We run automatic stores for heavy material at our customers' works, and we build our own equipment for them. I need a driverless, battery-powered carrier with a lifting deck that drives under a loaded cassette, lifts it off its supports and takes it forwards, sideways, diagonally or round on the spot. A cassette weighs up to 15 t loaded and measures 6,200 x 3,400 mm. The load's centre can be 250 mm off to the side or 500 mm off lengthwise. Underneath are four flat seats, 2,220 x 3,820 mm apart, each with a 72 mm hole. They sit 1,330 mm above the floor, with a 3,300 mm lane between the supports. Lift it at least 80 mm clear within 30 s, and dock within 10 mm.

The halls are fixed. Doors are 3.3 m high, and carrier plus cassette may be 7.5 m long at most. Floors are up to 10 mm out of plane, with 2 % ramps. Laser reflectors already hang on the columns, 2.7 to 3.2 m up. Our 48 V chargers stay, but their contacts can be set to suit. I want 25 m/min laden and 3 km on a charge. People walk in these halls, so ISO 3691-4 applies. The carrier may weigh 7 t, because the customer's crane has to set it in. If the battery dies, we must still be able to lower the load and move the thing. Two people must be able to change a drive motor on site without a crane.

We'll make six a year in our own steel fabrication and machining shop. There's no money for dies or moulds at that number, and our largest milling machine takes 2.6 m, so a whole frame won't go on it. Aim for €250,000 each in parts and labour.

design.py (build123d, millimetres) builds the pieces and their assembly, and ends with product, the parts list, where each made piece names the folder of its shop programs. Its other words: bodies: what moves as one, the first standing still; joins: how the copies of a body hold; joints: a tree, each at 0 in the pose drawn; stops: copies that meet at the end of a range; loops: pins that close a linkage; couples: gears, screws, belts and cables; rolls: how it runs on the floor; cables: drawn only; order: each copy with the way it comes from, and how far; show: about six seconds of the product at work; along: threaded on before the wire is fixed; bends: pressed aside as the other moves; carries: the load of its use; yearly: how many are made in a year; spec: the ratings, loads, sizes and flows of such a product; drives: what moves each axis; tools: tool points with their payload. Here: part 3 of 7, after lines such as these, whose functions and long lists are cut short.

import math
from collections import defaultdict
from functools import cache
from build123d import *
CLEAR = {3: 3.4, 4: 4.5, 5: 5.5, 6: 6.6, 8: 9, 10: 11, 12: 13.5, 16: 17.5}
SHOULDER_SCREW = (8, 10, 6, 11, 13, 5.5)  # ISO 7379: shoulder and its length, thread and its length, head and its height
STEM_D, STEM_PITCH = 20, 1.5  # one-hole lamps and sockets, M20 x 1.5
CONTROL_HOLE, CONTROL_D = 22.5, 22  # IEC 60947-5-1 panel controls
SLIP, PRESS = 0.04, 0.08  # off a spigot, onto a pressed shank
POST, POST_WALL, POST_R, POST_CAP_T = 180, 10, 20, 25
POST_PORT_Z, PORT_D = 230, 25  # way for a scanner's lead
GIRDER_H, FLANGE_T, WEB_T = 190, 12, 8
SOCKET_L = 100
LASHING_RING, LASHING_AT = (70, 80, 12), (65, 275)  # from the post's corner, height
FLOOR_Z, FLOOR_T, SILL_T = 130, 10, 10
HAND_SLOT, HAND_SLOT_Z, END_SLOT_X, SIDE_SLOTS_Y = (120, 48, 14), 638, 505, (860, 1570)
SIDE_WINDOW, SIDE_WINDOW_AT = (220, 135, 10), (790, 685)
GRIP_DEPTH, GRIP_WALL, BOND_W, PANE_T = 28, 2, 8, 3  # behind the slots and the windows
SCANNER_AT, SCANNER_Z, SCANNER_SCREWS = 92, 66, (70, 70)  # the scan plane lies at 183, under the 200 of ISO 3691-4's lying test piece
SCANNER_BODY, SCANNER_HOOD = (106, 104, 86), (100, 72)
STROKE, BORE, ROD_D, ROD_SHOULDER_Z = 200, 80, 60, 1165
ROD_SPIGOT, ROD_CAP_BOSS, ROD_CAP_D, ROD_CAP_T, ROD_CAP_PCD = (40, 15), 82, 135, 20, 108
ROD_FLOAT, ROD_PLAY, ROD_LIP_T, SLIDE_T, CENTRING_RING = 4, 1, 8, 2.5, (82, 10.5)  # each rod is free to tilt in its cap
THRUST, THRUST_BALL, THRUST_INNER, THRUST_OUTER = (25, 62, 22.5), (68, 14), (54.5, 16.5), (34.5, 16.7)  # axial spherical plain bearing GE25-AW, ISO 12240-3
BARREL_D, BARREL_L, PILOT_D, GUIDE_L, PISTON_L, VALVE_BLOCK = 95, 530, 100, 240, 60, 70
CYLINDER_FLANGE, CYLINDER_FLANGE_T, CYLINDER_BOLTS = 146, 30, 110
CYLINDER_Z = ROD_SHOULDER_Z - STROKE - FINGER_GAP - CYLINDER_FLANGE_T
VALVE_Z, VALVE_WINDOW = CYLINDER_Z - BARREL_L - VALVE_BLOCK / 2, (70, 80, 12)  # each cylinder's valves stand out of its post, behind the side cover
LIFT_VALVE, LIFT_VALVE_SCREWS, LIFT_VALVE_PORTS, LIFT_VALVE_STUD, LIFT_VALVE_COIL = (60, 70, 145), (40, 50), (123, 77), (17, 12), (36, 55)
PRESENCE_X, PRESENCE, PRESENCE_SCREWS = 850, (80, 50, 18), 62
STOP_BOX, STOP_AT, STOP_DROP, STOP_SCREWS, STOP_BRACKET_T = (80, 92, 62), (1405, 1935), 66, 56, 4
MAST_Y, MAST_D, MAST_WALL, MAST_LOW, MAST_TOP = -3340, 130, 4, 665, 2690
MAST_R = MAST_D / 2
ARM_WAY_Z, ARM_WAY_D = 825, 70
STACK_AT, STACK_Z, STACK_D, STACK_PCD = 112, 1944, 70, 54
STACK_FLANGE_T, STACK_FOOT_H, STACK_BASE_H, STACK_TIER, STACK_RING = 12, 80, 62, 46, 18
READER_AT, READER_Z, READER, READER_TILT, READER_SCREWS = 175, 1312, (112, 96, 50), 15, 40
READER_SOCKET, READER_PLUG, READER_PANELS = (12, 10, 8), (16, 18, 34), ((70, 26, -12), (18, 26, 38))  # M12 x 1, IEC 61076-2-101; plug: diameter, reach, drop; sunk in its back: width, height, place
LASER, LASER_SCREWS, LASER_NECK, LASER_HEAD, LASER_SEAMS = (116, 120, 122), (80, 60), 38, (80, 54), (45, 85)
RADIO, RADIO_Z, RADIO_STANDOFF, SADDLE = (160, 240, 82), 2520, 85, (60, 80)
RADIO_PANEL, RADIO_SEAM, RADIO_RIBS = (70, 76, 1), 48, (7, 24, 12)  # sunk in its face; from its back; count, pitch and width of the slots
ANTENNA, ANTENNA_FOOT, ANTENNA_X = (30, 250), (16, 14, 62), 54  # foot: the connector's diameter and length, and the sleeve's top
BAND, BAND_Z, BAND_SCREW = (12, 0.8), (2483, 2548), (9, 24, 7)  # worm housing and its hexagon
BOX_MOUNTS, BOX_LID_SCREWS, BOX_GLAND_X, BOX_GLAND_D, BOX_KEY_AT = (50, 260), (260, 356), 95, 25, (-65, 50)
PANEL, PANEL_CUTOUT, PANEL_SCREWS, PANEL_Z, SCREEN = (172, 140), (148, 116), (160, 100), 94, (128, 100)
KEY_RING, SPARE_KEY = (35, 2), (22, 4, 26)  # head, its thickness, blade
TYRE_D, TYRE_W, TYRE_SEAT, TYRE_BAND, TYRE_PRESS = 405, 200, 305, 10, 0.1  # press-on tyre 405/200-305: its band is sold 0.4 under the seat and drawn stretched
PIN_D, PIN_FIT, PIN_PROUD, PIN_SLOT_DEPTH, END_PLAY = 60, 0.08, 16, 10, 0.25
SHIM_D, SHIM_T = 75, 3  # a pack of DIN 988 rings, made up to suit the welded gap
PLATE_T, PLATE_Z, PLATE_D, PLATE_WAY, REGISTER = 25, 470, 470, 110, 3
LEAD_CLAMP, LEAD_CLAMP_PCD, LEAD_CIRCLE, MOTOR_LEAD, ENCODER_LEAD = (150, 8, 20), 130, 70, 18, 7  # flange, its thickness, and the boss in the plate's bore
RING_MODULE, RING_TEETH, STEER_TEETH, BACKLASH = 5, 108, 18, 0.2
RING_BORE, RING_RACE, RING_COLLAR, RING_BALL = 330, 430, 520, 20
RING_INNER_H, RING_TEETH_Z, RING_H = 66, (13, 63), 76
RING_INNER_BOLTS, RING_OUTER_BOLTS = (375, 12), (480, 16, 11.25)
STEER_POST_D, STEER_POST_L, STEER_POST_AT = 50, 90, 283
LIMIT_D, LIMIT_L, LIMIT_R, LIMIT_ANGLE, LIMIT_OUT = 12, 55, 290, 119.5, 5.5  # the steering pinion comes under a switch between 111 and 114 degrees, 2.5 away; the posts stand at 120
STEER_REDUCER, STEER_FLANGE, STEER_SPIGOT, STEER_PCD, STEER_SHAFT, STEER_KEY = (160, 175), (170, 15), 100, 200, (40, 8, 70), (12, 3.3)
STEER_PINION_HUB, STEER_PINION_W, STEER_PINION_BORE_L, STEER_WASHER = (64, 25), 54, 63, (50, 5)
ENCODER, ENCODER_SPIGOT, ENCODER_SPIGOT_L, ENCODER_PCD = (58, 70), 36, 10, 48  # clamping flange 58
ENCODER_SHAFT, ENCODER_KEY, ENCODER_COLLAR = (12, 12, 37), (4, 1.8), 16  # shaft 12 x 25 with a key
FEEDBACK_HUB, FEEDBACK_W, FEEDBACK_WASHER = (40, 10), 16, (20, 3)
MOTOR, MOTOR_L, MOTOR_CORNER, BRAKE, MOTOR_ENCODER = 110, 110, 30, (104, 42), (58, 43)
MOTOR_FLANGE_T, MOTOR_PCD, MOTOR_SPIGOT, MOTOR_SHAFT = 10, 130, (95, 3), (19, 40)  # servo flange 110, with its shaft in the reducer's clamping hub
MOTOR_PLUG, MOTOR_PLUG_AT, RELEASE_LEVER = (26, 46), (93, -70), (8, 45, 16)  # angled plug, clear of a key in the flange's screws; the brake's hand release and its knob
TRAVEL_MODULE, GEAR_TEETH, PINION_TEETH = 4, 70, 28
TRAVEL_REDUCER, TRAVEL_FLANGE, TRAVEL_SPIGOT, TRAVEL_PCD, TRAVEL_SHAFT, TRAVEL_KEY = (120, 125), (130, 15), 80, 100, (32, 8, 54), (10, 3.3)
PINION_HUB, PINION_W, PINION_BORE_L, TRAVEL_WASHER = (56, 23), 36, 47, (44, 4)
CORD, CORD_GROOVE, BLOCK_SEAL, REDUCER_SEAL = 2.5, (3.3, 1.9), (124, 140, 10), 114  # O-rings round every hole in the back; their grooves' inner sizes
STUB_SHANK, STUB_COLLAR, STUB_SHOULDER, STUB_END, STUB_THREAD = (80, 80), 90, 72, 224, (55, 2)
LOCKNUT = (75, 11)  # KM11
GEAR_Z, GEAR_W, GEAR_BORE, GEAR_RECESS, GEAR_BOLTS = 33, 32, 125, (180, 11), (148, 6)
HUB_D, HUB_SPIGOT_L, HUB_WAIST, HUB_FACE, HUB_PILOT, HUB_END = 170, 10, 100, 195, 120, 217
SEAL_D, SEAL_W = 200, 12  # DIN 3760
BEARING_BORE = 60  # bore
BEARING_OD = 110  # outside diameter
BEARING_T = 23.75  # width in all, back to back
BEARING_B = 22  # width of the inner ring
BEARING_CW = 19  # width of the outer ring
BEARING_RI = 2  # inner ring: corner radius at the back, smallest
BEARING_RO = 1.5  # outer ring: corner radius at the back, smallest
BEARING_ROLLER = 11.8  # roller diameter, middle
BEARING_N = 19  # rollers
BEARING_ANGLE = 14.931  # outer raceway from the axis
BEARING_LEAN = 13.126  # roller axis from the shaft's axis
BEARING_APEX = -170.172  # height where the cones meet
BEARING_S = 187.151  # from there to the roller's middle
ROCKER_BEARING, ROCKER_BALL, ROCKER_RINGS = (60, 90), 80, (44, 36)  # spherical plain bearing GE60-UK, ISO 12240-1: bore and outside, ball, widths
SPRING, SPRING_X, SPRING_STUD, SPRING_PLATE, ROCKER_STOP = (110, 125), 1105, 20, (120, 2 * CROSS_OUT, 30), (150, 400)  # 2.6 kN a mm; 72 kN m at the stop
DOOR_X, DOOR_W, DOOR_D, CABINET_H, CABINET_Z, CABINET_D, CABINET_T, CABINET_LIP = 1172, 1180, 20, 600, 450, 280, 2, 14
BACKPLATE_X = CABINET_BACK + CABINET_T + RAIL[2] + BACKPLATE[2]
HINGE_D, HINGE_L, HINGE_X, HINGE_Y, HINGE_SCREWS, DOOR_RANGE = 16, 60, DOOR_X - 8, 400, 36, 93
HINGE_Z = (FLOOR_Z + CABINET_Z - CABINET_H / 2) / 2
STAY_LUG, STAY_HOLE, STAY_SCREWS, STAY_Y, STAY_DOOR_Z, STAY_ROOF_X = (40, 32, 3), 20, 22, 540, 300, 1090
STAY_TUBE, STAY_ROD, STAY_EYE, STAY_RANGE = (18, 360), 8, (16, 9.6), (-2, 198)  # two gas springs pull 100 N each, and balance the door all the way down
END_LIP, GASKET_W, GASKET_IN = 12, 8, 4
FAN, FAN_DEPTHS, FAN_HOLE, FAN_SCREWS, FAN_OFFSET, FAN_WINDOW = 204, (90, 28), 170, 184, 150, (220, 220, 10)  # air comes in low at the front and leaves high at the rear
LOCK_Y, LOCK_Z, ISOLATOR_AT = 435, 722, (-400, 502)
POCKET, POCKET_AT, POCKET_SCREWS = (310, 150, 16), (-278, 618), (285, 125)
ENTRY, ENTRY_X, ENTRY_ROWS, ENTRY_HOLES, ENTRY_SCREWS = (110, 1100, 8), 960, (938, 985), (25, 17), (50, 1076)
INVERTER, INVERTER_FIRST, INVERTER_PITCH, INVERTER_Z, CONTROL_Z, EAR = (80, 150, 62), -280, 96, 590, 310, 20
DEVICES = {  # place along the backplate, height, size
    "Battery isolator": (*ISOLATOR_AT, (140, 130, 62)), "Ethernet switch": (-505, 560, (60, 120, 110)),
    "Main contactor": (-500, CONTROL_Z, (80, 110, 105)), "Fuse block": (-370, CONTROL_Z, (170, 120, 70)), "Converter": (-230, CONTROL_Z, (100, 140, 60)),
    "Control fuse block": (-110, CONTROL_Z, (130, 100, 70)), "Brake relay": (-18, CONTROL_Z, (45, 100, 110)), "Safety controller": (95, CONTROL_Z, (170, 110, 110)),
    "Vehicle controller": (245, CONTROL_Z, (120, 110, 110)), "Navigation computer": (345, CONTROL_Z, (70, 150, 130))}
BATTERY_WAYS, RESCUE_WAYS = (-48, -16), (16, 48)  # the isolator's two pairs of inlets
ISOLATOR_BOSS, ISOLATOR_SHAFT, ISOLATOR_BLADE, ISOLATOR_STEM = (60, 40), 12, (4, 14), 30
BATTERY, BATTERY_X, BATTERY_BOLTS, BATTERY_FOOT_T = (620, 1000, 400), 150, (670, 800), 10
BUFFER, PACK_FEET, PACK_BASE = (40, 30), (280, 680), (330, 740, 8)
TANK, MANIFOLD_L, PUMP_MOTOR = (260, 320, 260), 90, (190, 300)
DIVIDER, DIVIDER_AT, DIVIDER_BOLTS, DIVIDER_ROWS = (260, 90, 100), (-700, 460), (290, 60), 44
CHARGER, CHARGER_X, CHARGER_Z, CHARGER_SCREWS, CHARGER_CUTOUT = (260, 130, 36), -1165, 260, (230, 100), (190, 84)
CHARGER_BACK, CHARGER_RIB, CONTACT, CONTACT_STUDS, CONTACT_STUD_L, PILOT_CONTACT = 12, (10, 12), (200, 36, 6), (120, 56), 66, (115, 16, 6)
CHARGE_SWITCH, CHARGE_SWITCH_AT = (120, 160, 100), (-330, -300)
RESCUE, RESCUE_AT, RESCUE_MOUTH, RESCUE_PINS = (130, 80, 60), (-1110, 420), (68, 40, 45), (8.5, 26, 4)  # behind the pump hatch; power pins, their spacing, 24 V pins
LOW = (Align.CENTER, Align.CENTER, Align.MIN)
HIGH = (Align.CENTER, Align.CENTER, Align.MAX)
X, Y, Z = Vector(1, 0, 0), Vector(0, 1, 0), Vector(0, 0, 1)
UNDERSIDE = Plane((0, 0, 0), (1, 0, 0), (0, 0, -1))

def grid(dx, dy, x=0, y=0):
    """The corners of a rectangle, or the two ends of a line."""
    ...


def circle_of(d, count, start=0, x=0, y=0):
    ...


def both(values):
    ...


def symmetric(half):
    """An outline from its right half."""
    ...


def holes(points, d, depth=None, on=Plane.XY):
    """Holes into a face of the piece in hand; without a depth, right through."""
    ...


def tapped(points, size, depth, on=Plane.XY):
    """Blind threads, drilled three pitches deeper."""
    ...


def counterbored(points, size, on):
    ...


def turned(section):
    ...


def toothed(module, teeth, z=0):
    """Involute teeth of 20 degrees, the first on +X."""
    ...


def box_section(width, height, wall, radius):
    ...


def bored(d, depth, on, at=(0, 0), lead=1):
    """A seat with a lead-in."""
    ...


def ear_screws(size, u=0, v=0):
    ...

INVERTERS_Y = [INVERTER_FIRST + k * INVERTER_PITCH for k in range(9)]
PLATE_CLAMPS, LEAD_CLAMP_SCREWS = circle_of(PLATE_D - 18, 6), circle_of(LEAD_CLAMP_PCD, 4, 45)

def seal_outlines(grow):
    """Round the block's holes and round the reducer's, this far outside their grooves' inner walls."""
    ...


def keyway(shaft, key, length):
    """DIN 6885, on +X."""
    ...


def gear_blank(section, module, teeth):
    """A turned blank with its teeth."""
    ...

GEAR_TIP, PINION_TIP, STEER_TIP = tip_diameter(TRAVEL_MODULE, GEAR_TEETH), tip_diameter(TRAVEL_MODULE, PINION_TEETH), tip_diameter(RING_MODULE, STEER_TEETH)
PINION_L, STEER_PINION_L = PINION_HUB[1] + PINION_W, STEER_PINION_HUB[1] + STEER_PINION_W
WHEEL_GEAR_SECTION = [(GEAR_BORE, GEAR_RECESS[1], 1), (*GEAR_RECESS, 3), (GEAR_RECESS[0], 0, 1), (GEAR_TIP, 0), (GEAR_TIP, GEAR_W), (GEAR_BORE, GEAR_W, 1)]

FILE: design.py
TRAVEL_PINION_SECTION = [(TRAVEL_SHAFT[0], 0, 1), (PINION_HUB[0], 0, 1), PINION_HUB, (PINION_TIP, PINION_HUB[1]), (PINION_TIP, PINION_L), (TRAVEL_WASHER[0] + 4, PINION_L),
                         (TRAVEL_WASHER[0] + 4, PINION_BORE_L), (TRAVEL_SHAFT[0], PINION_BORE_L)]
STEERING_PINION_SECTION = [(STEER_SHAFT[0], 0, 1), (STEER_PINION_HUB[0], 0, 1), STEER_PINION_HUB, (STEER_TIP, STEER_PINION_HUB[1]), (STEER_TIP, STEER_PINION_L), (STEER_WASHER[0] + 2, STEER_PINION_L),
                           (STEER_WASHER[0] + 2, STEER_PINION_BORE_L), (STEER_SHAFT[0], STEER_PINION_BORE_L)]
FEEDBACK_L = FEEDBACK_HUB[1] + FEEDBACK_W
FEEDBACK_PINION_SECTION = [(ENCODER_SHAFT[0], 0, 0.5), (FEEDBACK_HUB[0], 0, 1), FEEDBACK_HUB, (STEER_TIP, FEEDBACK_HUB[1]), (STEER_TIP, FEEDBACK_L), (ENCODER_SHAFT[0], FEEDBACK_L, 0.5)]


def make_wheel_gear():
    with BuildPart() as gear:
        add(gear_blank(WHEEL_GEAR_SECTION, TRAVEL_MODULE, GEAR_TEETH))
        holes(circle_of(*GEAR_BOLTS), CLEAR[10])
    return gear.part


def make_travel_pinion():
    with BuildPart() as pinion:
        add(gear_blank(TRAVEL_PINION_SECTION, TRAVEL_MODULE, PINION_TEETH))
        keyway(TRAVEL_SHAFT[0], TRAVEL_KEY, PINION_L)
    return pinion.part


def make_steering_pinion():
    with BuildPart() as pinion:
        add(gear_blank(STEERING_PINION_SECTION, RING_MODULE, STEER_TEETH))
        keyway(STEER_SHAFT[0], STEER_KEY, STEER_PINION_L)
    return pinion.part


def make_feedback_pinion():
    with BuildPart() as pinion:
        add(gear_blank(FEEDBACK_PINION_SECTION, RING_MODULE, STEER_TEETH))
        keyway(ENCODER_SHAFT[0], ENCODER_KEY, FEEDBACK_L)
    return pinion.part


def end_washer(size, screw=12):
    with BuildPart() as washer:
        Cylinder(size[0] / 2, size[1], align=LOW)
        holes([(0, 0)], CLEAR[screw])
    return washer.part


def make_travel_washer():
    return end_washer(TRAVEL_WASHER)


def make_steering_washer():
    return end_washer(STEER_WASHER)


def make_feedback_washer():
    return end_washer(FEEDBACK_WASHER, 4)


def make_steering_stop():
    with BuildPart() as post:
        Cylinder(STEER_POST_D / 2, STEER_POST_L, align=HIGH)
        tapped([(0, 0)], 16, 30)
    return post.part

# ---------------------------------------------------------------- Bought: drive train and hydraulics

def make_slewing_outer_ring():
    with BuildPart() as ring:
        extrude(toothed(RING_MODULE, RING_TEETH, RING_TEETH_Z[0]), amount=RING_TEETH_Z[1] - RING_TEETH_Z[0], dir=Z)
        with Locations((0, 0, RING_H)):
            Cylinder((RING_COLLAR - 2 * SLIP) / 2, RING_H - RING_TEETH_Z[1], align=HIGH)
        holes([(0, 0)], RING_RACE + 2)
        with Locations((0, 0, RING_H / 2)):
            Torus(RING_RACE / 2, RING_BALL / 2 + 0.05, mode=Mode.SUBTRACT)
        holes(circle_of(*RING_OUTER_BOLTS), 16, 34, Plane.XY.offset(RING_H))
    return ring.part


def make_slewing_inner_ring():
    with BuildPart() as ring:
        Cylinder((RING_RACE - 2 * SLIP) / 2, RING_INNER_H, align=LOW)
        with Locations((0, 0, RING_H / 2)):
            Torus(RING_RACE / 2, RING_BALL / 2)  # the row of balls
        holes([(0, 0)], RING_BORE)
        counterbored(circle_of(*RING_INNER_BOLTS), 16, Plane.XY.offset(RING_INNER_H))
    return ring.part


MOTOR_SCREWS, MOTOR_TAP = circle_of(MOTOR_PCD, 4, 45), 14


def planetary_reducer(size, spigot, shaft):
    """Its mounting face lies on z = 0, and the motor goes on at the bottom; a key reaches the clamping hub through the hole on +X."""
    d, length = size
    back = UNDERSIDE.offset(length)
    with BuildPart() as reducer:
        Cylinder(d / 2, length - 20, align=HIGH)
        with BuildSketch(Plane.XY.offset(-length)):
            RectangleRounded(MOTOR + 4, MOTOR + 4, 12)
        extrude(amount=30)
        Cylinder((spigot - SLIP) / 2, 5, align=LOW)
        holes([(0, 0)], shaft + 10.06, 55, Plane.XY.offset(5))
        for bore, depth in (MOTOR_SPIGOT, MOTOR_SHAFT):
            bored(bore, depth + 1, back, lead=0.5)
        holes(MOTOR_SCREWS, 8, MOTOR_TAP, back)
        holes([(0, 12 - length)], 10, 30, Plane.YZ.offset(MOTOR / 2 + 2))
    return reducer.part


def output_shaft(size, key, journal, screw=(12, 28)):
    """Keyed, with a thread in its end; journal: its diameter and length inside the housing."""
    d, shoulder, end = size
    with BuildPart() as shaft:
        revolve(turned([(0, -journal[1]), (journal[0], -journal[1]), (journal[0], shoulder), (d - 0.01, shoulder), (d - 0.01, end, 1), (0, end)]), Axis.Z)
        with Locations((0, 0, shoulder + 2)):
            Box(d / 2 + key[1] - 0.3, key[0] - 0.02, end - shoulder - 4, align=(Align.MIN, Align.CENTER, Align.MIN))
        holes([(0, 0)], *screw, Plane.XY.offset(end))
    return shaft.part


def make_travel_reducer():
    with BuildPart() as reducer:
        with BuildSketch():
            Circle(TRAVEL_FLANGE[0] / 2)
            Circle(TRAVEL_SPIGOT / 2, mode=Mode.SUBTRACT)
        extrude(amount=-TRAVEL_FLANGE[1])
        add(planetary_reducer(TRAVEL_REDUCER, TRAVEL_SPIGOT, TRAVEL_SHAFT[0]))
        holes(circle_of(TRAVEL_PCD, 4, 45), 8, 18)
    return reducer.part


def make_travel_shaft():
    return output_shaft(TRAVEL_SHAFT, TRAVEL_KEY, (TRAVEL_SHAFT[0] + 10, 50))


def make_steering_reducer():
    size, t = STEER_FLANGE
    with BuildPart() as reducer:
        with BuildSketch():
            RectangleRounded(size, size, 12)
            Circle(STEER_SPIGOT / 2, mode=Mode.SUBTRACT)
        extrude(amount=-t)
        holes(circle_of(STEER_PCD, 4, 45), CLEAR[10])
        add(planetary_reducer(STEER_REDUCER, STEER_SPIGOT, STEER_SHAFT[0]))
    return reducer.part


def make_steering_shaft():
    return output_shaft(STEER_SHAFT, STEER_KEY, (STEER_SHAFT[0] + 10, 50))


def servo_motor(plug_way, lever_way):  # its shaft and the brake's hand release are drawn as one piece with it
    """Flange on z = 0, then the ribbed stator, the brake and the encoder; the angled plug stands on +Y."""
    plug, (rod, reach, knob) = Vector(0, *MOTOR_PLUG_AT), RELEASE_LEVER
    with BuildPart() as motor:
        with BuildSketch():
            RectangleRounded(MOTOR, MOTOR, 8)
        extrude(amount=-MOTOR_FLANGE_T)
        holes(MOTOR_SCREWS, CLEAR[8])
        with BuildSketch() as frame:
            Rectangle(MOTOR, MOTOR)
            chamfer(frame.vertices(), MOTOR_CORNER)
        extrude(amount=-MOTOR_L)
        with Locations((0, 0, -MOTOR_L / 2)), GridLocations(MOTOR, 16, 2, 3):
            Box(6, 8, MOTOR_L - 30, mode=Mode.SUBTRACT)
        for d, length in (MOTOR_SPIGOT, MOTOR_SHAFT):
            Cylinder((d - SLIP) / 2, length, align=LOW)
        with Locations((0, 0, -MOTOR_L)):
            Cylinder(BRAKE[0] / 2, BRAKE[1], align=HIGH)
            Cylinder(MOTOR_ENCODER[0] / 2, BRAKE[1] + MOTOR_ENCODER[1], align=HIGH)
        with Locations(Plane((0, 0, -MOTOR_L - BRAKE[1] / 2), z_dir=lever_way)):
            Cylinder(rod / 2, BRAKE[0] / 2 + reach, align=LOW)
            with Locations((0, 0, BRAKE[0] / 2 + reach)):
                Cylinder(knob / 2, knob, align=HIGH)
        with Locations(Plane(plug, X, Y)):
            Cylinder(MOTOR_PLUG[0] / 2 - 2, plug.Y - MOTOR / 2, align=HIGH)
        with Locations(Plane(plug + plug_way * MOTOR_PLUG[1], z_dir=plug_way)):
            Cylinder(MOTOR_PLUG[0] / 2, MOTOR_PLUG[1] + MOTOR_PLUG[0] / 2, align=HIGH)
    return motor.part


def make_travel_motor():
    return servo_motor(-X, X)


def make_steering_motor():
    return servo_motor(Z, -X)


LEAD_WAYS = list(zip(circle_of(LEAD_CIRCLE, 4), (MOTOR_LEAD, MOTOR_LEAD, MOTOR_LEAD, ENCODER_LEAD)))  # left wheel, steering, right wheel, encoder


def make_lead_clamp():  # its two halves and their rubber inserts as one piece
    with BuildPart() as clamp:
        Cylinder(LEAD_CLAMP[0] / 2, LEAD_CLAMP[1], align=LOW)
        Cylinder(PLATE_WAY / 2 - 0.5, LEAD_CLAMP[2], align=HIGH)
        for point, d in LEAD_WAYS:
            holes([point], d)
        holes(LEAD_CLAMP_SCREWS, CLEAR[6])
    return clamp.part


def make_block_seal():
    """Laid into its groove."""
    path = seal_outlines(CORD / 2).wires().sort_by(Axis.X)[0]
    with BuildPart() as ring:
        with BuildSketch(Plane(path @ 0, z_dir=path % 0)):
            Circle(CORD / 2)
        sweep(path=path)
    return ring.part


def make_reducer_seal():
    with BuildPart() as ring:
        Torus((REDUCER_SEAL + CORD) / 2, CORD / 2)
    return ring.part


def make_steering_encoder():
    with BuildPart() as encoder:
        Cylinder(ENCODER[0] / 2, ENCODER[1], align=HIGH)
        Cylinder((ENCODER_SPIGOT - SLIP) / 2, ENCODER_SPIGOT_L, align=LOW)
        holes([(0, 0)], ENCODER_COLLAR + SLIP, 20)
        holes(circle_of(ENCODER_PCD, 3, 90), 4, 9)
        with Locations(Plane((0, ENCODER[0] / 2 - 2, 15 - ENCODER[1]), X, Y)):
            Cylinder(7, 16, align=LOW)
    return encoder.part


def make_encoder_shaft():
    return output_shaft(ENCODER_SHAFT, ENCODER_KEY, (ENCODER_COLLAR, 20), (4, 10))


def make_limit_switch():
    """The lock nut bears on z = 0; the sensing face is at the bottom."""
    with BuildPart() as switch:
        with Locations((0, 0, -PLATE_T - LIMIT_OUT)):
            Cylinder(LIMIT_D / 2, LIMIT_L, align=LOW)
        with BuildSketch():
            RegularPolygon(8.5, 6, major_radius=False)
        extrude(amount=4)
    return switch.part


def make_bearing_outer_ring():
    slope = math.tan(math.radians(BEARING_ANGLE))
    with BuildPart() as ring:
        Cylinder(BEARING_OD / 2, BEARING_CW, align=(Align.CENTER, Align.CENTER, Align.MIN))
        fillet(ring.edges().filter_by(GeomType.CIRCLE).sort_by(Axis.Z)[0], BEARING_RO)
        Cone(0.04 - BEARING_APEX * slope, 0.04 + (BEARING_CW - BEARING_APEX) * slope, BEARING_CW, align=(Align.CENTER, Align.CENTER, Align.MIN), mode=Mode.SUBTRACT)
    return ring.part


def make_bearing_inner_ring():
    half = math.radians(BEARING_ANGLE - BEARING_LEAN)  # the roller's own taper
    slope = math.tan(math.radians(BEARING_LEAN) - half)
    long = 0.68 * BEARING_B
    low, high = BEARING_T - 0.87 * BEARING_B, BEARING_T - 0.19 * BEARING_B  # the raceway lies between two ribs
    r_low, r_high = (low - BEARING_APEX) * slope + 0.05, (high - BEARING_APEX) * slope + 0.05
    cage = (BEARING_BORE + BEARING_OD) / 4 + 0.2 * BEARING_ROLLER
    flare = 0.41 * BEARING_B * math.tan(math.radians(BEARING_LEAN))
    with BuildPart() as ring:
        with Locations((0, 0, (low + high) / 2)):
            Cone(cage - flare, cage + flare, 0.82 * BEARING_B)
            Cone(cage - flare - 0.12 * BEARING_ROLLER, cage + flare - 0.12 * BEARING_ROLLER, 0.82 * BEARING_B, mode=Mode.SUBTRACT)
        with Locations(*[Rot(0, 0, 360 * k / BEARING_N) * Pos(0, 0, BEARING_APEX) * Rot(0, BEARING_LEAN, 0) * Pos(0, 0, BEARING_S) for k in range(BEARING_N)]):
            Cone((BEARING_S - long / 2) * math.tan(half), (BEARING_S + long / 2) * math.tan(half), long)
        with BuildSketch(Plane.XZ):
            Polygon((BEARING_BORE / 2, BEARING_T - BEARING_B), (r_low + 0.12 * BEARING_ROLLER, BEARING_T - BEARING_B), (r_low + 0.12 * BEARING_ROLLER, low), (r_low, low), (r_high, high),
                    (r_high + 0.35 * BEARING_ROLLER, high), (r_high + 0.35 * BEARING_ROLLER, BEARING_T), (BEARING_BORE / 2, BEARING_T), align=None)
        revolve(axis=Axis.Z)
        fillet(ring.edges().filter_by(GeomType.CIRCLE).group_by(Axis.Z)[-1].sort_by(SortBy.RADIUS)[0], BEARING_RI)
    return ring.part


def make_hub_locknut():
    with BuildPart() as nut:
        revolve(turned([(STUB_THREAD[0], 0), (LOCKNUT[0], 0, 1), (*LOCKNUT, 1), (STUB_THREAD[0], LOCKNUT[1])]), Axis.Z)
        with PolarLocations(LOCKNUT[0] / 2, 4):
            Box(6, 7, LOCKNUT[1], align=LOW, mode=Mode.SUBTRACT)
    return nut.part


def make_hub_seal():
    with BuildPart() as seal:
        revolve(turned([(HUB_D, 2), (HUB_D + 6, 2), (HUB_D + 8, SEAL_W - 3), (SEAL_D - 6, SEAL_W - 3), (SEAL_D - 6, 0), (SEAL_D, 0, 1), (SEAL_D, SEAL_W), (HUB_D + 4, SEAL_W), (HUB_D, 4)]), Axis.Z)
    return seal.part


def plain_ring(bore, d, height):
    with BuildPart() as ring:
        Cylinder(d / 2, height, align=LOW)
        holes([(0, 0)], bore)
    return ring.part


def make_pivot_shim():
    return plain_ring(PIN_D + 0.2, SHIM_D, SHIM_T)


def make_rocker_inner_ring():
    with BuildPart() as ring:
        Sphere(ROCKER_BALL / 2)
        Cylinder(ROCKER_BALL, ROCKER_RINGS[0], mode=Mode.INTERSECT)
        holes([(0, 0)], ROCKER_BEARING[0])
    return ring.part


def make_rocker_outer_ring():
    with BuildPart() as ring:
        Cylinder(ROCKER_BEARING[1] / 2, ROCKER_RINGS[1])
        chamfer(ring.edges().filter_by(GeomType.CIRCLE), 1)
        Sphere((ROCKER_BALL + SLIP) / 2, mode=Mode.SUBTRACT)
    return ring.part


def make_rocker_spring():
    """Drawn at its free length, 2 longer than it sits."""
    with BuildPart() as spring:
        Cylinder(SPRING[0] / 2, SPRING[1], align=LOW)
        chamfer(spring.edges().group_by(Axis.Z)[-1], 3)
        Cylinder(6, SPRING_STUD, align=HIGH)
    return spring.part


def make_thrust_inner_ring():
    with BuildPart() as ring:
        add(plain_ring(THRUST[0], *THRUST_INNER))
        with Locations((0, 0, -THRUST_BALL[1])):
            Sphere(THRUST_BALL[0] / 2, mode=Mode.INTERSECT)
    return ring.part


def make_thrust_outer_ring():
    with BuildPart() as ring:
        with Locations((0, 0, THRUST[2] - THRUST_OUTER[1])):
            add(plain_ring(THRUST_OUTER[0], THRUST[1], THRUST_OUTER[1]))
        with Locations((0, 0, -THRUST_BALL[1])):
            Sphere(THRUST_BALL[0] / 2, mode=Mode.SUBTRACT)
    return ring.part


def make_slide_plate():
    return plain_ring(THRUST[0], CENTRING_RING[0] - 0.5, SLIDE_T)


def make_centring_ring():
    return plain_ring(THRUST[1], *CENTRING_RING)


def make_tyre_band():
    with BuildPart() as band:
        revolve(turned([(TYRE_SEAT, 0, 1), (TYRE_SEAT + 2 * TYRE_BAND, 0), (TYRE_SEAT + 2 * TYRE_BAND, TYRE_W), (TYRE_SEAT, TYRE_W, 1)]), Axis.Z)
    return band.part


def make_tyre():
    with BuildPart() as tread:
        revolve(turned([(TYRE_SEAT + 2 * TYRE_BAND, 0), (TYRE_D, 8, 5), (TYRE_D, TYRE_W - 8, 5), (TYRE_SEAT + 2 * TYRE_BAND, TYRE_W)]), Axis.Z)
    return tread.part


VALVE_FACE = Plane((0, -VALVE_BLOCK / 2, VALVE_Z - CYLINDER_Z), X, -Y)


def make_cylinder_barrel():
    """The flange stands on z = 0; both oil ways end in the block under the base, on its face toward -Y."""
    with BuildPart() as barrel:
        Cylinder(BARREL_D / 2, BARREL_L, align=HIGH)
        with BuildSketch():
            RectangleRounded(CYLINDER_FLANGE, CYLINDER_FLANGE, 16)
        extrude(amount=CYLINDER_FLANGE_T)
        Cylinder(PILOT_D / 2, POST_CAP_T, align=HIGH)
        with Locations((0, 0, -BARREL_L)):
            Box(VALVE_BLOCK, VALVE_BLOCK, VALVE_BLOCK, align=HIGH)
        with Locations((0, 0, -GUIDE_L)):
            Cylinder(BORE / 2, STROKE + PISTON_L, align=HIGH, mode=Mode.SUBTRACT)
        holes([(0, 0)], ROD_D + 0.08, GUIDE_L)
        counterbored(grid(CYLINDER_BOLTS, CYLINDER_BOLTS), 16, Plane.XY.offset(CYLINDER_FLANGE_T))
        holes(grid(*LIFT_VALVE_SCREWS), 8, 18, VALVE_FACE)
    return barrel.part


def make_lift_valve():
    """It lies on the cylinder at z = 0: G3/8 studs on top, coil and pressure sensor below, the over-centre valve at the side, and the knob that lets the load down at the end."""
    width, height, length = LIFT_VALVE
    top, under_side = Plane((0, height / 2, 0), Z, Y), Plane((0, -height / 2, 0), Z, -Y)
    with BuildPart() as valve:
        Box(*LIFT_VALVE, align=LOW)
        with Locations(top), Locations(*((z, 0) for z in LIFT_VALVE_PORTS)):
            Cylinder(LIFT_VALVE_STUD[0] / 2, LIFT_VALVE_STUD[1], align=LOW)
        for z, (d, out) in zip(LIFT_VALVE_PORTS, (LIFT_VALVE_COIL, (22, 45))):
            with Locations(under_side), Locations((z, 0)):
                Cylinder(d / 2, out, align=LOW)
        with Locations(Plane((width / 2, 0, LIFT_VALVE_PORTS[0]), Z, X)):
            Cylinder(12, 20, align=LOW)
        with Locations((0, 0, length)):
            Cylinder(12, 22, align=LOW)
        holes(grid(*LIFT_VALVE_SCREWS), CLEAR[8])
    return valve.part


def make_cylinder_rod():
    shoulder, piston = ROD_SHOULDER_Z - CYLINDER_Z, -GUIDE_L - PISTON_L
    spigot, end = ROD_SPIGOT[0] - SLIP, shoulder + ROD_SPIGOT[1]
    with BuildPart() as rod:
        revolve(turned([(0, piston), (BORE - 0.1, piston), (BORE - 0.1, -GUIDE_L), (ROD_D, -GUIDE_L), (ROD_D, shoulder, 1), (spigot, shoulder), (spigot, end, 1), (0, end)]), Axis.Z)
        holes([(0, 0)], 12, 28, Plane.XY.offset(end))
    return rod.part


TANK_Y = (TANK[1] - PACK_BASE[1]) / 2 + 10
MANIFOLD_Y = TANK_Y + (TANK[1] + MANIFOLD_L) / 2


def make_power_pack():
    """Tank with filler, manifold with valves and filter, hand pump toward the hatch, and the pump's motor, on one base."""
    axis = PACK_BASE[2] + TANK[2] / 2
    with BuildPart() as pack:
        Box(*PACK_BASE, align=LOW)
        with BuildSketch(), Locations((0, TANK_Y)):
            RectangleRounded(TANK[0] - 10, TANK[1], 20)
        extrude(amount=PACK_BASE[2] + TANK[2])
        with Locations((0, TANK_Y, TANK[2])):
            Cylinder(28, 45, align=LOW)
        with Locations((0, MANIFOLD_Y)):
            Box(PUMP_MOTOR[0] + 20, MANIFOLD_L, TANK[2], align=LOW)
            with Locations((0, 0, TANK[2])), GridLocations(140, 0, 2, 1):
                Cylinder(22, 70, align=LOW)
            with Locations((-PUMP_MOTOR[0] / 2 - 35, 0)):
                Box(50, 60, axis, align=LOW)
                Cylinder(14, TANK[2], align=LOW)  # socket of its lever
        with Locations(Plane((0, MANIFOLD_Y + MANIFOLD_L / 2, axis), X, Y)):
            Cylinder(PUMP_MOTOR[0] / 2, PUMP_MOTOR[1], align=LOW)
        with Locations((0, MANIFOLD_Y + PUMP_MOTOR[1] / 2, axis)):
            Box(90, 90, PUMP_MOTOR[0] / 2 + 35, align=LOW)
        holes(grid(*PACK_FEET), CLEAR[8])
    return pack.part


def make_flow_divider():
    with BuildPart() as divider:
        Box(DIVIDER_BOLTS[0] + 30, DIVIDER[1], 8, align=LOW)
        Box(DIVIDER[0], DIVIDER[1] - 10, DIVIDER[2] - 30, align=LOW)
        with GridLocations(DIVIDER[0] / 4, 0, 4, 1):
            Box(DIVIDER[0] / 4 - 8, DIVIDER[1], DIVIDER[2] - 15, align=LOW)
        with GridLocations(DIVIDER[0] / 4, DIVIDER_ROWS, 4, 2):
            Cylinder(11, DIVIDER[2], align=LOW)  # G3/8 ports
        holes(grid(*DIVIDER_BOLTS), CLEAR[8])
    return divider.part


def make_rubber_buffer():
    with BuildPart() as buffer:
        Cylinder(BUFFER[0] / 2, BUFFER[1], align=LOW)
        Cylinder(4, 13, align=HIGH)
        holes([(0, 0)], 8, 11, Plane.XY.offset(BUFFER[1]))
    return buffer.part


# ---------------------------------------------------------------- Bought: electrics

BATTERY_POLES = [(s * (BATTERY[0] / 2 - 70), y) for s in (1, -1) for y in (-420, -340, -260)]  # plugs: drive + and -, management; charge + and -, charge permit


def make_battery():
    with BuildPart() as battery:
        with BuildSketch():
            RectangleRounded(*BATTERY[:2], 10)
        extrude(amount=BATTERY[2])
        with Locations((0, 0, BATTERY[2] - 25)):
            Box(BATTERY[0] + 8, BATTERY[1] + 8, 25, align=LOW)
        with GridLocations(0, BATTERY_BOLTS[1], 1, 2):
            Box(BATTERY_BOLTS[0] + 40, 80, BATTERY_FOOT_T, align=LOW)
        with Locations(*((x, y, BATTERY[2]) for x, y in BATTERY_POLES)):
            Cylinder(16, 25, align=LOW)
        with Locations((0, 0, BATTERY[2])):
            Box(110, 160, 45, align=LOW)  # service disconnect
        with BuildSketch(Plane.YZ), Locations((0, BATTERY[2] + 25)), GridLocations(BATTERY_BOLTS[1], 0, 2, 1):
            RectangleRounded(70, 70, 8)  # lifting lugs
            Circle(15, mode=Mode.SUBTRACT)
        extrude(amount=5, both=True)
        holes(grid(*BATTERY_BOLTS), CLEAR[10])
    return battery.part


def make_charging_block():
    """Its ribs stand over the contacts, so that nothing flat bridges them."""
    with BuildPart() as block:
        with BuildSketch():
            RectangleRounded(*CHARGER[:2], 8)
        extrude(amount=CHARGER[2])
        with Locations((0, 0, CHARGER[2])), GridLocations(0, CONTACT_STUDS[1], 1, 3):
            Box(CONTACT[0], *CHARGER_RIB, align=LOW)
        Box(CHARGER_CUTOUT[0] - 10, CHARGER_CUTOUT[1] - 4, CHARGER_BACK, align=HIGH)
        holes(grid(*CHARGER_SCREWS), 8, 16, UNDERSIDE)
        holes(grid(*CONTACT_STUDS), CLEAR[10])
        holes([(PILOT_CONTACT[0], 0)], PILOT_CONTACT[2])
    return block.part


def make_charging_contact():
    with BuildPart() as contact:
        Box(*CONTACT, align=LOW)
        chamfer(contact.edges().group_by(Axis.Z)[-1], 3)
        with GridLocations(CONTACT_STUDS[0], 0, 2, 1):
            Cylinder(5, CONTACT_STUD_L, align=HIGH)
    return contact.part


def make_pilot_contact():
    with BuildPart() as contact:
        Cylinder(PILOT_CONTACT[1] / 2, CONTACT[2], align=LOW)
        chamfer(contact.edges().group_by(Axis.Z)[-1], 3)
        Cylinder(PILOT_CONTACT[2] / 2, CHARGER[2] + CHARGER_BACK, align=HIGH)
    return contact.part


def cabinet_device(size, ribs=0):
    """A housing with two ears, and a row of keyed plugs at its top and at its bottom."""
    width, height, depth = size
    with BuildPart() as device:
        Box(width, height + 2 * EAR, 4, align=LOW)
        Box(width, height, depth, align=LOW)
        chamfer(device.edges().group_by(Axis.Z)[-1], 3)
        with Locations((0, 0, depth - 36)):
            Box(width - 16, height + 8, 26, align=LOW)
        if ribs:
            with Locations((0, 0, depth)), GridLocations(width / (ribs + 1), 0, ribs, 1):
                Box(5, height - 30, 10, mode=Mode.SUBTRACT)
        holes(ear_screws(size), CLEAR[5])
    return device.part


def make_inverter():
    return cabinet_device(INVERTER, ribs=5)


def make_device(name):
    return cabinet_device(DEVICES[name][2], ribs=5 * (name in ("Converter", "Navigation computer")))


def make_charge_contactor():
    return cabinet_device(CHARGE_SWITCH)


def make_rescue_socket():
    """Its mouth faces -X, with two 48 V pins and two for 24 V in it."""
    (length, width, height), (pin, apart, small) = RESCUE, RESCUE_PINS
    floor = Plane.YZ.offset(RESCUE_MOUTH[2] - length / 2).shift_origin((RESCUE_MOUTH[2] - length / 2, 0, height / 2))
    with BuildPart() as socket:
        Box(length, width + 2 * EAR, 4, align=LOW)
        Box(*RESCUE, align=LOW)
        chamfer(socket.edges().group_by(Axis.Z)[-1], 3)
        with BuildSketch(floor):
            RectangleRounded(*RESCUE_MOUTH[:2], 8)
            for points, d in ((grid(apart, 0), pin), (grid(0, apart), small)):
                with Locations(*points):
                    Circle(d / 2, mode=Mode.SUBTRACT)
        extrude(amount=-RESCUE_MOUTH[2], mode=Mode.SUBTRACT)
        holes(ear_screws(RESCUE), CLEAR[5])
    return socket.part


def make_battery_isolator():
    """Its shaft ends in a blade, which the knob's slot takes as the door shuts."""
    size, end = DEVICES["Battery isolator"][2], DOOR_X - BACKPLATE_X - ISOLATOR_STEM
    with BuildPart() as isolator:
        add(cabinet_device(size))
        with Locations((0, 0, size[2])):
            Box(ISOLATOR_BOSS[0], *ISOLATOR_BOSS, align=LOW)
        Box(ISOLATOR_SHAFT, ISOLATOR_SHAFT, end - 2, align=LOW)
        Box(ISOLATOR_BLADE[0], ISOLATOR_SHAFT, end + ISOLATOR_BLADE[1] - 2, align=LOW)
    return isolator.part


def make_fan_housing(depth):
    """It stands on the cabinet's end, with a louvre over its filter mat."""
    with BuildPart() as housing:
        with BuildSketch():
            RectangleRounded(FAN, FAN, 6)
        extrude(amount=4)
        with BuildSketch():
            RectangleRounded(FAN, FAN_HOLE + 2, 6)
        extrude(amount=depth)
        holes([(0, 0)], FAN_HOLE - 6, depth - 4, UNDERSIDE)
        with Locations((0, 0, depth)), GridLocations(0, 16, 1, 7):
            Box(FAN_HOLE - 20, 9, 4, align=HIGH, mode=Mode.SUBTRACT)
        holes(grid(FAN_SCREWS, FAN_SCREWS), CLEAR[5])
    return housing.part


def make_door_gasket():
    """Glued into the door, and drawn as the locks squeeze it: from 25 thick to 18, by 28%."""
    with BuildPart() as gasket:
        extrude(box_section(DOOR_W - 2 * GASKET_IN, CABINET_H - 2 * GASKET_IN, GASKET_W, GASKET_W + 2), amount=DOOR_D - CABINET_T + 0.4)
    return gasket.part


STAY_PINS = [Vector(STAY_ROOF_X, 0, CABINET_Z + CABINET_H / 2 - CABINET_T - STAY_HOLE), Vector(DOOR_X - CABINET_T - STAY_HOLE, 0, STAY_DOOR_Z)]
STAY_L = (STAY_PINS[1] - STAY_PINS[0]).length
STAY_BORE, STAY_PISTON_L = STAY_TUBE[0] - 4, 10
STAY_GUIDE_Z = STAY_TUBE[1]  # the rod's guide fills the tube's last 20


def stay_eye(z, way):
    with BuildPart() as eye:
        with BuildSketch(Plane.YZ), Locations((0, z)):
            Circle(STAY_EYE[0] / 2)
            with Locations((0, way * STAY_HOLE / 2)):
                Rectangle(STAY_EYE[0] - 4, STAY_HOLE)
            Circle((SHOULDER_SCREW[0] + 0.1) / 2, mode=Mode.SUBTRACT)
        extrude(amount=STAY_EYE[1] / 2, both=True)
    return eye.part


def make_stay_tube():
    """Along Z from its eye."""
    with BuildPart() as tube:
        with Locations((0, 0, STAY_HOLE)):
            Cylinder(STAY_TUBE[0] / 2, STAY_TUBE[1], align=LOW)
        add(stay_eye(0, 1))
        with Locations((0, 0, STAY_GUIDE_Z)):
            Cylinder(STAY_BORE / 2, STAY_RANGE[1] - STAY_RANGE[0] + STAY_PISTON_L, align=HIGH, mode=Mode.SUBTRACT)
        holes([(0, 0)], STAY_ROD + 0.1, STAY_HOLE, Plane.XY.offset(STAY_GUIDE_Z + STAY_HOLE))
    return tube.part


def make_stay_rod():
    piston = STAY_GUIDE_Z - STAY_RANGE[1]
    with BuildPart() as rod:
        with Locations((0, 0, piston)):
            Cylinder((STAY_BORE - 0.1) / 2, STAY_PISTON_L, align=HIGH)
            Cylinder(STAY_ROD / 2, STAY_L - STAY_HOLE - piston, align=LOW)
        add(stay_eye(STAY_L, -1))
    return rod.part


ENTRY_FRONT = [(k - 20.5) * 24 for k in range(42)]
ENTRY_REAR = [*(y + s * 20 for y in INVERTERS_Y for s in (-1, 1)), *(ISOLATOR_AT[0] + y for y in BATTERY_WAYS + RESCUE_WAYS)]


def make_cable_entry():
    with BuildPart() as entry:
        with BuildSketch():
            RectangleRounded(*ENTRY[:2], 8)
        extrude(amount=ENTRY[2])
        for x, d, row in zip(ENTRY_ROWS, ENTRY_HOLES, (ENTRY_REAR, ENTRY_FRONT)):
            holes([(x - ENTRY_X, y) for y in row], d)
        holes(grid(*ENTRY_SCREWS), 5)
    return entry.part


def hinge_half(side):
    """A knuckle along Z with its foot toward side Y."""
    foot = HINGE_Z - FLOOR_Z
    with BuildSketch() as section:
        Circle(HINGE_D / 2)
        with Locations((0, side * foot / 2)):
            Rectangle(12, foot)
    return section.sketch


def make_hinge_pin_half():
    with BuildPart() as half:
        extrude(hinge_half(-1), amount=-HINGE_L)
        Cylinder(4.95, HINGE_L - 15, align=LOW)
        holes(grid(0, HINGE_SCREWS, 0, -HINGE_L / 2), 6, 12, Plane.XZ.offset(HINGE_Z - FLOOR_Z))
    return half.part


def make_hinge_socket_half():
    with BuildPart() as half:
        extrude(Plane.XY.offset(0.2) * hinge_half(1), amount=HINGE_L)
        holes([(0, 0)], 10, HINGE_L - 12, UNDERSIDE)
    return half.part


def panel_stem(d=CONTROL_D, length=14):
    Cylinder(d / 2, length, align=HIGH)


def make_lock_housing():
    with BuildPart() as housing:
        Cylinder(15, 5, align=LOW)
        chamfer(housing.edges().group_by(Axis.Z)[-1], 2)
        panel_stem(length=DOOR_D + CABINET_T)
        holes([(0, 0)], 14.1)
    return housing.part


LOCK_L = DOOR_D + CABINET_T


def make_lock_spindle():
    with BuildPart() as spindle:
        with Locations((0, 0, -LOCK_L)):
            Cylinder(7, LOCK_L + 3, align=LOW)
            Box(8, 8, 3.5, align=HIGH)
        with Locations((0, 0, 3)):
            Box(3, 10, 2, align=LOW)  # double bit
        holes([(0, 0)], 5, 12, UNDERSIDE.offset(LOCK_L + 3.5))
    return spindle.part


def make_lock_tongue():
    with BuildPart() as tongue:
        with Locations((0, 6.5, -LOCK_L)):
            Box(18, 31, 4, align=HIGH)
        chamfer(tongue.edges().filter_by(Axis.Y).group_by(Axis.Z)[-1], 2)  # it draws the door in
        with Locations((0, 0, -LOCK_L)):
            Box(8.05, 8.05, 4, align=HIGH, mode=Mode.SUBTRACT)
    return tongue.part


def make_plan_pocket():
    """On the inside of the door, open at the top."""
    with BuildPart() as pocket:
        Box(*POCKET, align=LOW)
        with Locations((0, -3, 2)):
            Box(POCKET_SCREWS[0] - 20, POCKET[1], POCKET[2] - 4, align=LOW, mode=Mode.SUBTRACT)
        holes(grid(*POCKET_SCREWS), 5, 11, UNDERSIDE)
    return pocket.part


def make_panel_nut():
    return hex_nut(CONTROL_D, 27, 6)


def make_gland_nut():
    return hex_nut(BOX_GLAND_D, 32, 6)


def make_contact_block():
    with BuildPart() as block:
        Cylinder(14.5, 14, align=LOW)
        with Locations((0, 0, 14)):
            Box(29, 38, 30, align=LOW)
        holes([(0, 0)], CONTROL_D, 14, UNDERSIDE)
    return block.part


def control_head():  # buttons, selectors and joystick are each drawn as one piece
    """Bezel and threaded stem of a 22 mm control; the panel's face is z = 0."""
    with BuildPart() as head:
        Cylinder(14.5, 10, align=LOW)
        chamfer(head.edges().group_by(Axis.Z)[-1], 1)
        panel_stem()
    return head.part


def make_push_button():
    with BuildPart() as button:
        add(control_head())
        Cylinder(11.5, 13, align=LOW)
    return button.part


def make_legend_plate():
    with BuildPart() as plate:
        with BuildSketch(), Locations((0, 9)):
            RectangleRounded(30, 48, 2)
        extrude(amount=1.5)
        holes([(0, 0)], CONTROL_HOLE)
    return plate.part


def make_blanking_plug():
    with BuildPart() as plug:
        Cylinder(15, 4, align=LOW)
        chamfer(plug.edges().group_by(Axis.Z)[-1], 1.5)
        panel_stem()
    return plug.part


def make_selector():
    with BuildPart() as selector:
        add(control_head())
        Box(8, 28, 28, rotation=(0, 0, 45), align=LOW)
    return selector.part


def mushroom():
    with BuildPart() as head:
        revolve(turned([(0, 0), (24, 0), (24, 20), (40, 22), (40, 32), (28, 38), (0, 39)]), Axis.Z)
    return head.part


def make_stop_button():
    with BuildPart() as button:
        add(control_head())
        add(mushroom())
    return button.part


def make_joystick():
    with BuildPart() as stick:
        add(control_head())
        revolve(turned([(0, 10), (32, 10), (32, 22), (14, 40), (20, 62), (16, 70), (0, 70)]), Axis.Z)
    return stick.part


def make_key_switch():  # with its key, and the spare that hangs toward -X on a ring, as one piece
    (ring, wire), (head, t, blade), eye_z = KEY_RING, SPARE_KEY, 42
    with BuildPart() as switch:
        add(control_head())
        Cylinder(10, 22, align=LOW)
        with Locations((0, 0, 22)):
            Box(22, 3, 24, align=LOW)
        with Locations((-ring / 2, 0, eye_z)):
            Torus(ring / 2, wire / 2)
        with Locations(Plane((t - ring - head / 2, 0, eye_z), X, Y)):
            Cylinder(head / 2, t)
            Box(head / 2 + blade, 8, t / 2, align=(Align.MAX, Align.CENTER, Align.CENTER))
    return switch.part

def make_isolator_knob():
    with BuildPart() as knob:
        Cylinder(30, 6, align=LOW)
        Box(12, 48, 22, align=LOW)
        panel_stem(length=ISOLATOR_STEM)
        with Locations((0, 0, -ISOLATOR_STEM)):
            Box(ISOLATOR_BLADE[0] + 0.5, CONTROL_D, ISOLATOR_BLADE[1], align=LOW, mode=Mode.SUBTRACT)
    return knob.part


def make_box_gland():
    with BuildPart() as gland:
        with BuildSketch():
            RegularPolygon(14.5, 6, major_radius=False)
        extrude(amount=8)
        Cylinder(14, 32, align=LOW)
        chamfer(gland.edges().group_by(Axis.Z)[-1], 3)
        panel_stem(BOX_GLAND_D, 12)
        holes([(0, 0)], 16.2)
    return gland.part


def grommet(hole, wall, bore=PORT_D - 4):
    """Its outer lip lies on z = 0."""
    with BuildPart() as ring:
        revolve(turned([(bore, 2, 0.5), (hole + 6, 2, 1), (hole + 6, 0), (hole, 0), (hole, -wall), (hole + 3, -wall), (hole, -wall - 3), (bore, -wall - 3)]), Axis.Z)
    return ring.part


def make_rear_grommet():
    return grommet(ARM_WAY_D, WEB_T, 8)


def make_mast_grommet():
    return grommet(PORT_D, MAST_WALL + 1.5)


def make_mast_plug():
    bore = MAST_D - 2 * MAST_WALL
    with BuildPart() as plug:
        revolve(turned([(0, -1.5), (MAST_D, -1.5), (MAST_D, 0), (bore - 1, 0), (bore - 1, 12), (bore + 1.4, 12), (bore - 1, 20), (bore - 3, 20), (bore - 3, 0), (0, 0)]), Axis.Z)
    return plug.part


def make_post_grommet():
    return grommet(PORT_D, POST_WALL)


def make_grip_pocket():
    """Its flange lies under z = 0."""
    width, height, radius = HAND_SLOT
    with BuildPart() as pocket:
        for grow, depth, mode in ((BOND_W, GRIP_WALL, Mode.ADD), (GRIP_WALL, GRIP_DEPTH + GRIP_WALL, Mode.ADD), (0, GRIP_DEPTH, Mode.SUBTRACT)):
            with BuildSketch():
                RectangleRounded(width + 2 * grow, height + 2 * grow, radius + grow)
            extrude(amount=-depth, mode=mode)
    return pocket.part


def make_side_pane():
    with BuildPart() as pane:
        Box(SIDE_WINDOW[0] + 2 * BOND_W, SIDE_WINDOW[1] + 2 * BOND_W, PANE_T, align=HIGH)
    return pane.part


def make_lashing_ring():  # ring and saddle as one piece
    """A weld-on saddle on z = 0, with its ring folded up against the post."""
    width, height, wire = LASHING_RING
    with BuildPart() as ring:
        with BuildSketch(Plane.XY.offset(1)):
            with Locations((0, height / 2 - wire)):
                RectangleRounded(width, height, width / 2 - 8)
                RectangleRounded(width - 2 * wire, height - 2 * wire, width / 2 - 8 - wire, mode=Mode.SUBTRACT)
        extrude(amount=wire)
        fillet(ring.edges().filter_by(Plane.XY), wire / 2 - 1)
        with BuildSketch(Plane.YZ), Locations((-wire / 2, 0)):
            Trapezoid(4 * wire, wire + 7, 60, align=(Align.CENTER, Align.MIN))
        extrude(amount=width / 4, both=True)
    return ring.part


def make_touch_panel():
    with BuildPart() as panel:
        with BuildSketch():
            RectangleRounded(*PANEL, 6)
        extrude(amount=9)
        chamfer(panel.edges().group_by(Axis.Z)[-1], 2)
        Box(PANEL_CUTOUT[0] - 2, PANEL_CUTOUT[1] - 2, 45, align=HIGH)
        with Locations((0, 0, 9)):
            Box(*SCREEN, 3, align=HIGH, mode=Mode.SUBTRACT)
        holes(grid(*PANEL_SCREWS), 4, 7, UNDERSIDE)
    return panel.part


def make_touch_screen():
    with BuildPart() as screen:
        with Locations((0, 0, 6)):
            Box(*SCREEN, 1, align=LOW)
    return screen.part


def make_stop_box():
    with BuildPart() as box:
        with BuildSketch():
            RectangleRounded(*STOP_BOX[:2], 6)
        extrude(amount=STOP_BOX[2])
        chamfer(box.edges().group_by(Axis.Z)[-1], 2)
        holes(grid(STOP_BOX[0] - 16, STOP_BOX[1] - 16), 7, 3, Plane.XY.offset(STOP_BOX[2]))
        with Locations((0, 10)):
            Cylinder(9, 22, align=HIGH)
        holes(grid(STOP_SCREWS, 0), 5, 15, UNDERSIDE)
    return box.part


def make_stop_collar():
    with BuildPart() as collar:
        Cone(29, 26, 4, align=LOW)
    return collar.part


def make_stop_head():
    return mushroom()


def stem_fitting(section):
    with BuildPart() as fitting:
        revolve(turned(section), Axis.Z)
        panel_stem(STEM_D, 16)
    return fitting.part


def make_marker_lamp():
    return stem_fitting([(0, 0), (86, 0), (86, 8), (82, 8), (82, 12), (86, 12), (86, 18), (78, 18), (78, 30), (82, 30), (82, 36), (68, 50), (40, 58), (0, 60)])


def make_spot_lamp():
    return stem_fitting([(0, 0), (70, 0), (104, 18), (104, 60), (92, 78), (72, 78), (72, 72), (0, 72)])


def make_spot_lens():
    with BuildPart() as lens:
        revolve(turned([(0, 72), (72, 72), (72, 78), (50, 84), (0, 87)]), Axis.Z)
    return lens.part


def make_sounder():
    return stem_fitting([(0, 0), (80, 0), (80, 50), (62, 66), (40, 66), (20, 50), (0, 50)])


def make_lead_socket():
    with BuildPart() as socket:
        with BuildSketch():
            RectangleRounded(34, 100, 5)
        extrude(amount=SOCKET_L - 24)
        Cylinder(11, SOCKET_L, align=LOW)
        panel_stem(STEM_D, 16)
    return socket.part


def make_scanner_body():
    with BuildPart() as body:
        with BuildSketch():
            RectangleRounded(*SCANNER_BODY[:2], 16)
        extrude(amount=SCANNER_BODY[2])
        chamfer(body.edges().group_by(Axis.Z)[-1], 5)
        holes(grid(*SCANNER_SCREWS), 5, 10, UNDERSIDE)
    return body.part


def make_scanner_hood():
    d, height = SCANNER_HOOD
    with BuildPart() as hood:
        revolve(turned([(0, 0), (d - 14, 0), (d, height - 10), (d, height, 2), (0, height)]), Axis.Z)
    return hood.part


def make_laser_housing():
    with BuildPart() as housing:
        with BuildSketch() as plan:
            Rectangle(*LASER[:2])
            fillet(plan.vertices().group_by(Axis.Y)[0], 45)
            fillet(plan.vertices().group_by(Axis.Y)[-1], 8)
        extrude(amount=LASER[2])
        with BuildSketch(*(Plane.XY.offset(z) for z in LASER_SEAMS)):
            add(plan.sketch)
            add(offset(plan.sketch, -1, mode=Mode.PRIVATE), mode=Mode.SUBTRACT)
        extrude(amount=1.5, mode=Mode.SUBTRACT)
        Cylinder(10, 14, align=HIGH)
        holes(grid(*LASER_SCREWS), 6, 12, UNDERSIDE)
    return housing.part


def make_laser_head():
    with BuildPart() as head:
        with BuildSketch() as plan:
            Rectangle(*LASER[:2])
            fillet(plan.vertices().group_by(Axis.Y)[0], 45)
            fillet(plan.vertices().group_by(Axis.Y)[-1], 8)
        extrude(amount=LASER_NECK / 2)
        d, height = LASER_HEAD
        revolve(turned([(0, 0), (LASER[0] - 6, 0), (LASER[0] - 6, LASER_NECK, 4), (d, LASER_NECK), (d, LASER_NECK + height, 8), (0, LASER_NECK + height)]), Axis.Z)
    return head.part


def make_radio():
    """The origin is on the mast's axis; the radio's face is toward +Z, with its pole saddle behind."""
    with BuildPart() as radio:
        with BuildSketch(Plane.XY.offset(RADIO_STANDOFF)):
            RectangleRounded(*RADIO[:2], 26)
        extrude(amount=RADIO[2])
        fillet(radio.edges().group_by(Axis.Z)[-1], 14)
        with BuildSketch(Plane.XY.offset(RADIO_STANDOFF + RADIO[2])):
            RectangleRounded(*RADIO_PANEL[:2], 5)
        extrude(amount=-RADIO_PANEL[2], mode=Mode.SUBTRACT)
        extrude(Plane.XY.offset(RADIO_STANDOFF + RADIO_SEAM) * box_section(*RADIO[:2], 1.5, 26), amount=2, mode=Mode.SUBTRACT)
        with Locations((0, 0, RADIO_STANDOFF)), GridLocations(RADIO[0], RADIO_RIBS[1], 2, RADIO_RIBS[0]):
            Box(20, RADIO_RIBS[2], RADIO_SEAM / 2, align=LOW, mode=Mode.SUBTRACT)
        with Locations((0, 0, SADDLE[1])):
            Box(SADDLE[0], 140, 25, align=HIGH)
            with GridLocations(0, 124, 1, 2):
                Box(SADDLE[0], 16, RADIO_STANDOFF - SADDLE[1], align=LOW)
        Cylinder(MAST_R, RADIO[1], rotation=(90, 0, 0), mode=Mode.SUBTRACT)
        with Locations(*((x, 5, RADIO_STANDOFF + 35) for x in both([ANTENNA_X]))):
            Cylinder(10, RADIO[1] + 34, rotation=(90, 0, 0))
    return radio.part


def make_antenna():
    (d, length), (connector, neck, sleeve) = ANTENNA, ANTENNA_FOOT
    with BuildPart() as antenna:
        revolve(turned([(0, 0), (connector, 0), (connector, neck), (d - 4, neck, 3), (d - 4, sleeve), (d, sleeve, 1), (d, length - 12), (d + 4, length - 12), (d + 4, length, 3), (0, length)]), Axis.Z)
    return antenna.part


def make_band_clamp():
    """Round the mast and the radio's saddle, which lies toward +Y."""
    corner = Vector(SADDLE[0] / 2, SADDLE[1])
    lean = math.atan2(corner.Y, corner.X) - math.acos(MAST_R / corner.length)
    with BuildPart() as band:
        with BuildSketch():
            for grow, mode in ((BAND[1], Mode.ADD), (0, Mode.SUBTRACT)):
                r = MAST_R + grow
                with BuildSketch(mode=mode):
                    Circle(r)
                    Polygon(*symmetric([(r * math.cos(lean), r * math.sin(lean)), (corner.X + grow / 2, corner.Y + grow)]), align=None)
        extrude(amount=BAND[0] / 2, both=True)
    return band.part


def make_band_screw():
    """The worm in its housing, along Z."""
    d, length, flats = BAND_SCREW
    with BuildPart() as screw:
        Cylinder(d / 2, length)
        Box(d / 2, d, length, align=(Align.MAX, Align.CENTER, Align.CENTER))
        with BuildSketch(Plane.XY.offset(length / 2)):
            RegularPolygon(flats / 2, 6, major_radius=False)
        extrude(amount=5)
    return screw.part


def make_stack_base():
    with BuildPart() as base:
        top = STACK_FOOT_H + STACK_BASE_H
        revolve(turned([(0, 0), (STACK_D, 0), (STACK_D, STACK_FLANGE_T), (42, STACK_FLANGE_T), (26, 45), (26, STACK_FOOT_H), (STACK_D - 4, STACK_FOOT_H), (STACK_D, top), (0, top)]), Axis.Z)
        holes(circle_of(STACK_PCD, 4, 45), 4, STACK_FLANGE_T, UNDERSIDE)
    return base.part


def make_stack_lens():
    with BuildPart() as lens:
        Cylinder(STACK_D / 2, STACK_TIER, align=LOW)
    return lens.part


def make_stack_ring():
    with BuildPart() as ring:
        Cylinder(STACK_D / 2, STACK_RING, align=LOW)
        chamfer(ring.edges(), 1)
    return ring.part


READER_BODY = Pos(0, 0, 55) * Rot(READER_TILT, 0, 0)


def make_code_reader():
    with BuildPart() as reader:
        Box(READER_SCREWS + 20, 30, 40, align=LOW)  # swivel foot
        with BuildPart(READER_BODY) as housing:
            Box(*READER)
            chamfer(housing.edges(), 5)
        with Locations(READER_BODY * Pos(READER[0] / 2, 0, 0) * Rot(0, 90, 0)):
            Cylinder(READER_SOCKET[0] / 2, READER_SOCKET[1], align=LOW)
        for width, height, x in READER_PANELS:
            with Locations(READER_BODY * Pos(x, -READER[1] / 2, 0)):
                Box(width, 3, height, mode=Mode.SUBTRACT)
        holes(grid(READER_SCREWS, 0), 5, 12, UNDERSIDE)
    return reader.part


def make_reader_plug():
    """It stands out along X, and its lead leaves downward."""  # its coupling nut is drawn as one piece with it
    d, reach, drop = READER_PLUG
    with BuildPart() as plug:
        with Locations(Plane.YZ):
            Cylinder(d / 2, reach + d / 2, align=LOW)
            Cylinder(d / 2, READER_SOCKET[2], align=HIGH)
            Cylinder(READER_SOCKET[0] / 2, READER_SOCKET[2], align=HIGH, mode=Mode.SUBTRACT)
        with Locations((reach, 0, 0)):
            Cylinder(d / 2 - 1, drop, align=HIGH)
    return plug.part


def make_cassette_sensor():
    with BuildPart() as sensor:
        with BuildSketch():
            RectangleRounded(*PRESENCE[:2], 5)
        extrude(amount=PRESENCE[2])
        holes(grid(PRESENCE_SCREWS, 0), CLEAR[5])
        holes(grid(PRESENCE_SCREWS, 0), 10, 6, Plane.XY.offset(PRESENCE[2]))
    return sensor.part


# ---------------------------------------------------------------- Fasteners

def key_socket(flats, top, depth):
    with BuildSketch(Plane.XY.offset(top)) as socket:
        RegularPolygon(flats / 2, 6, major_radius=False)
    extrude(socket.sketch, amount=-depth, mode=Mode.SUBTRACT)
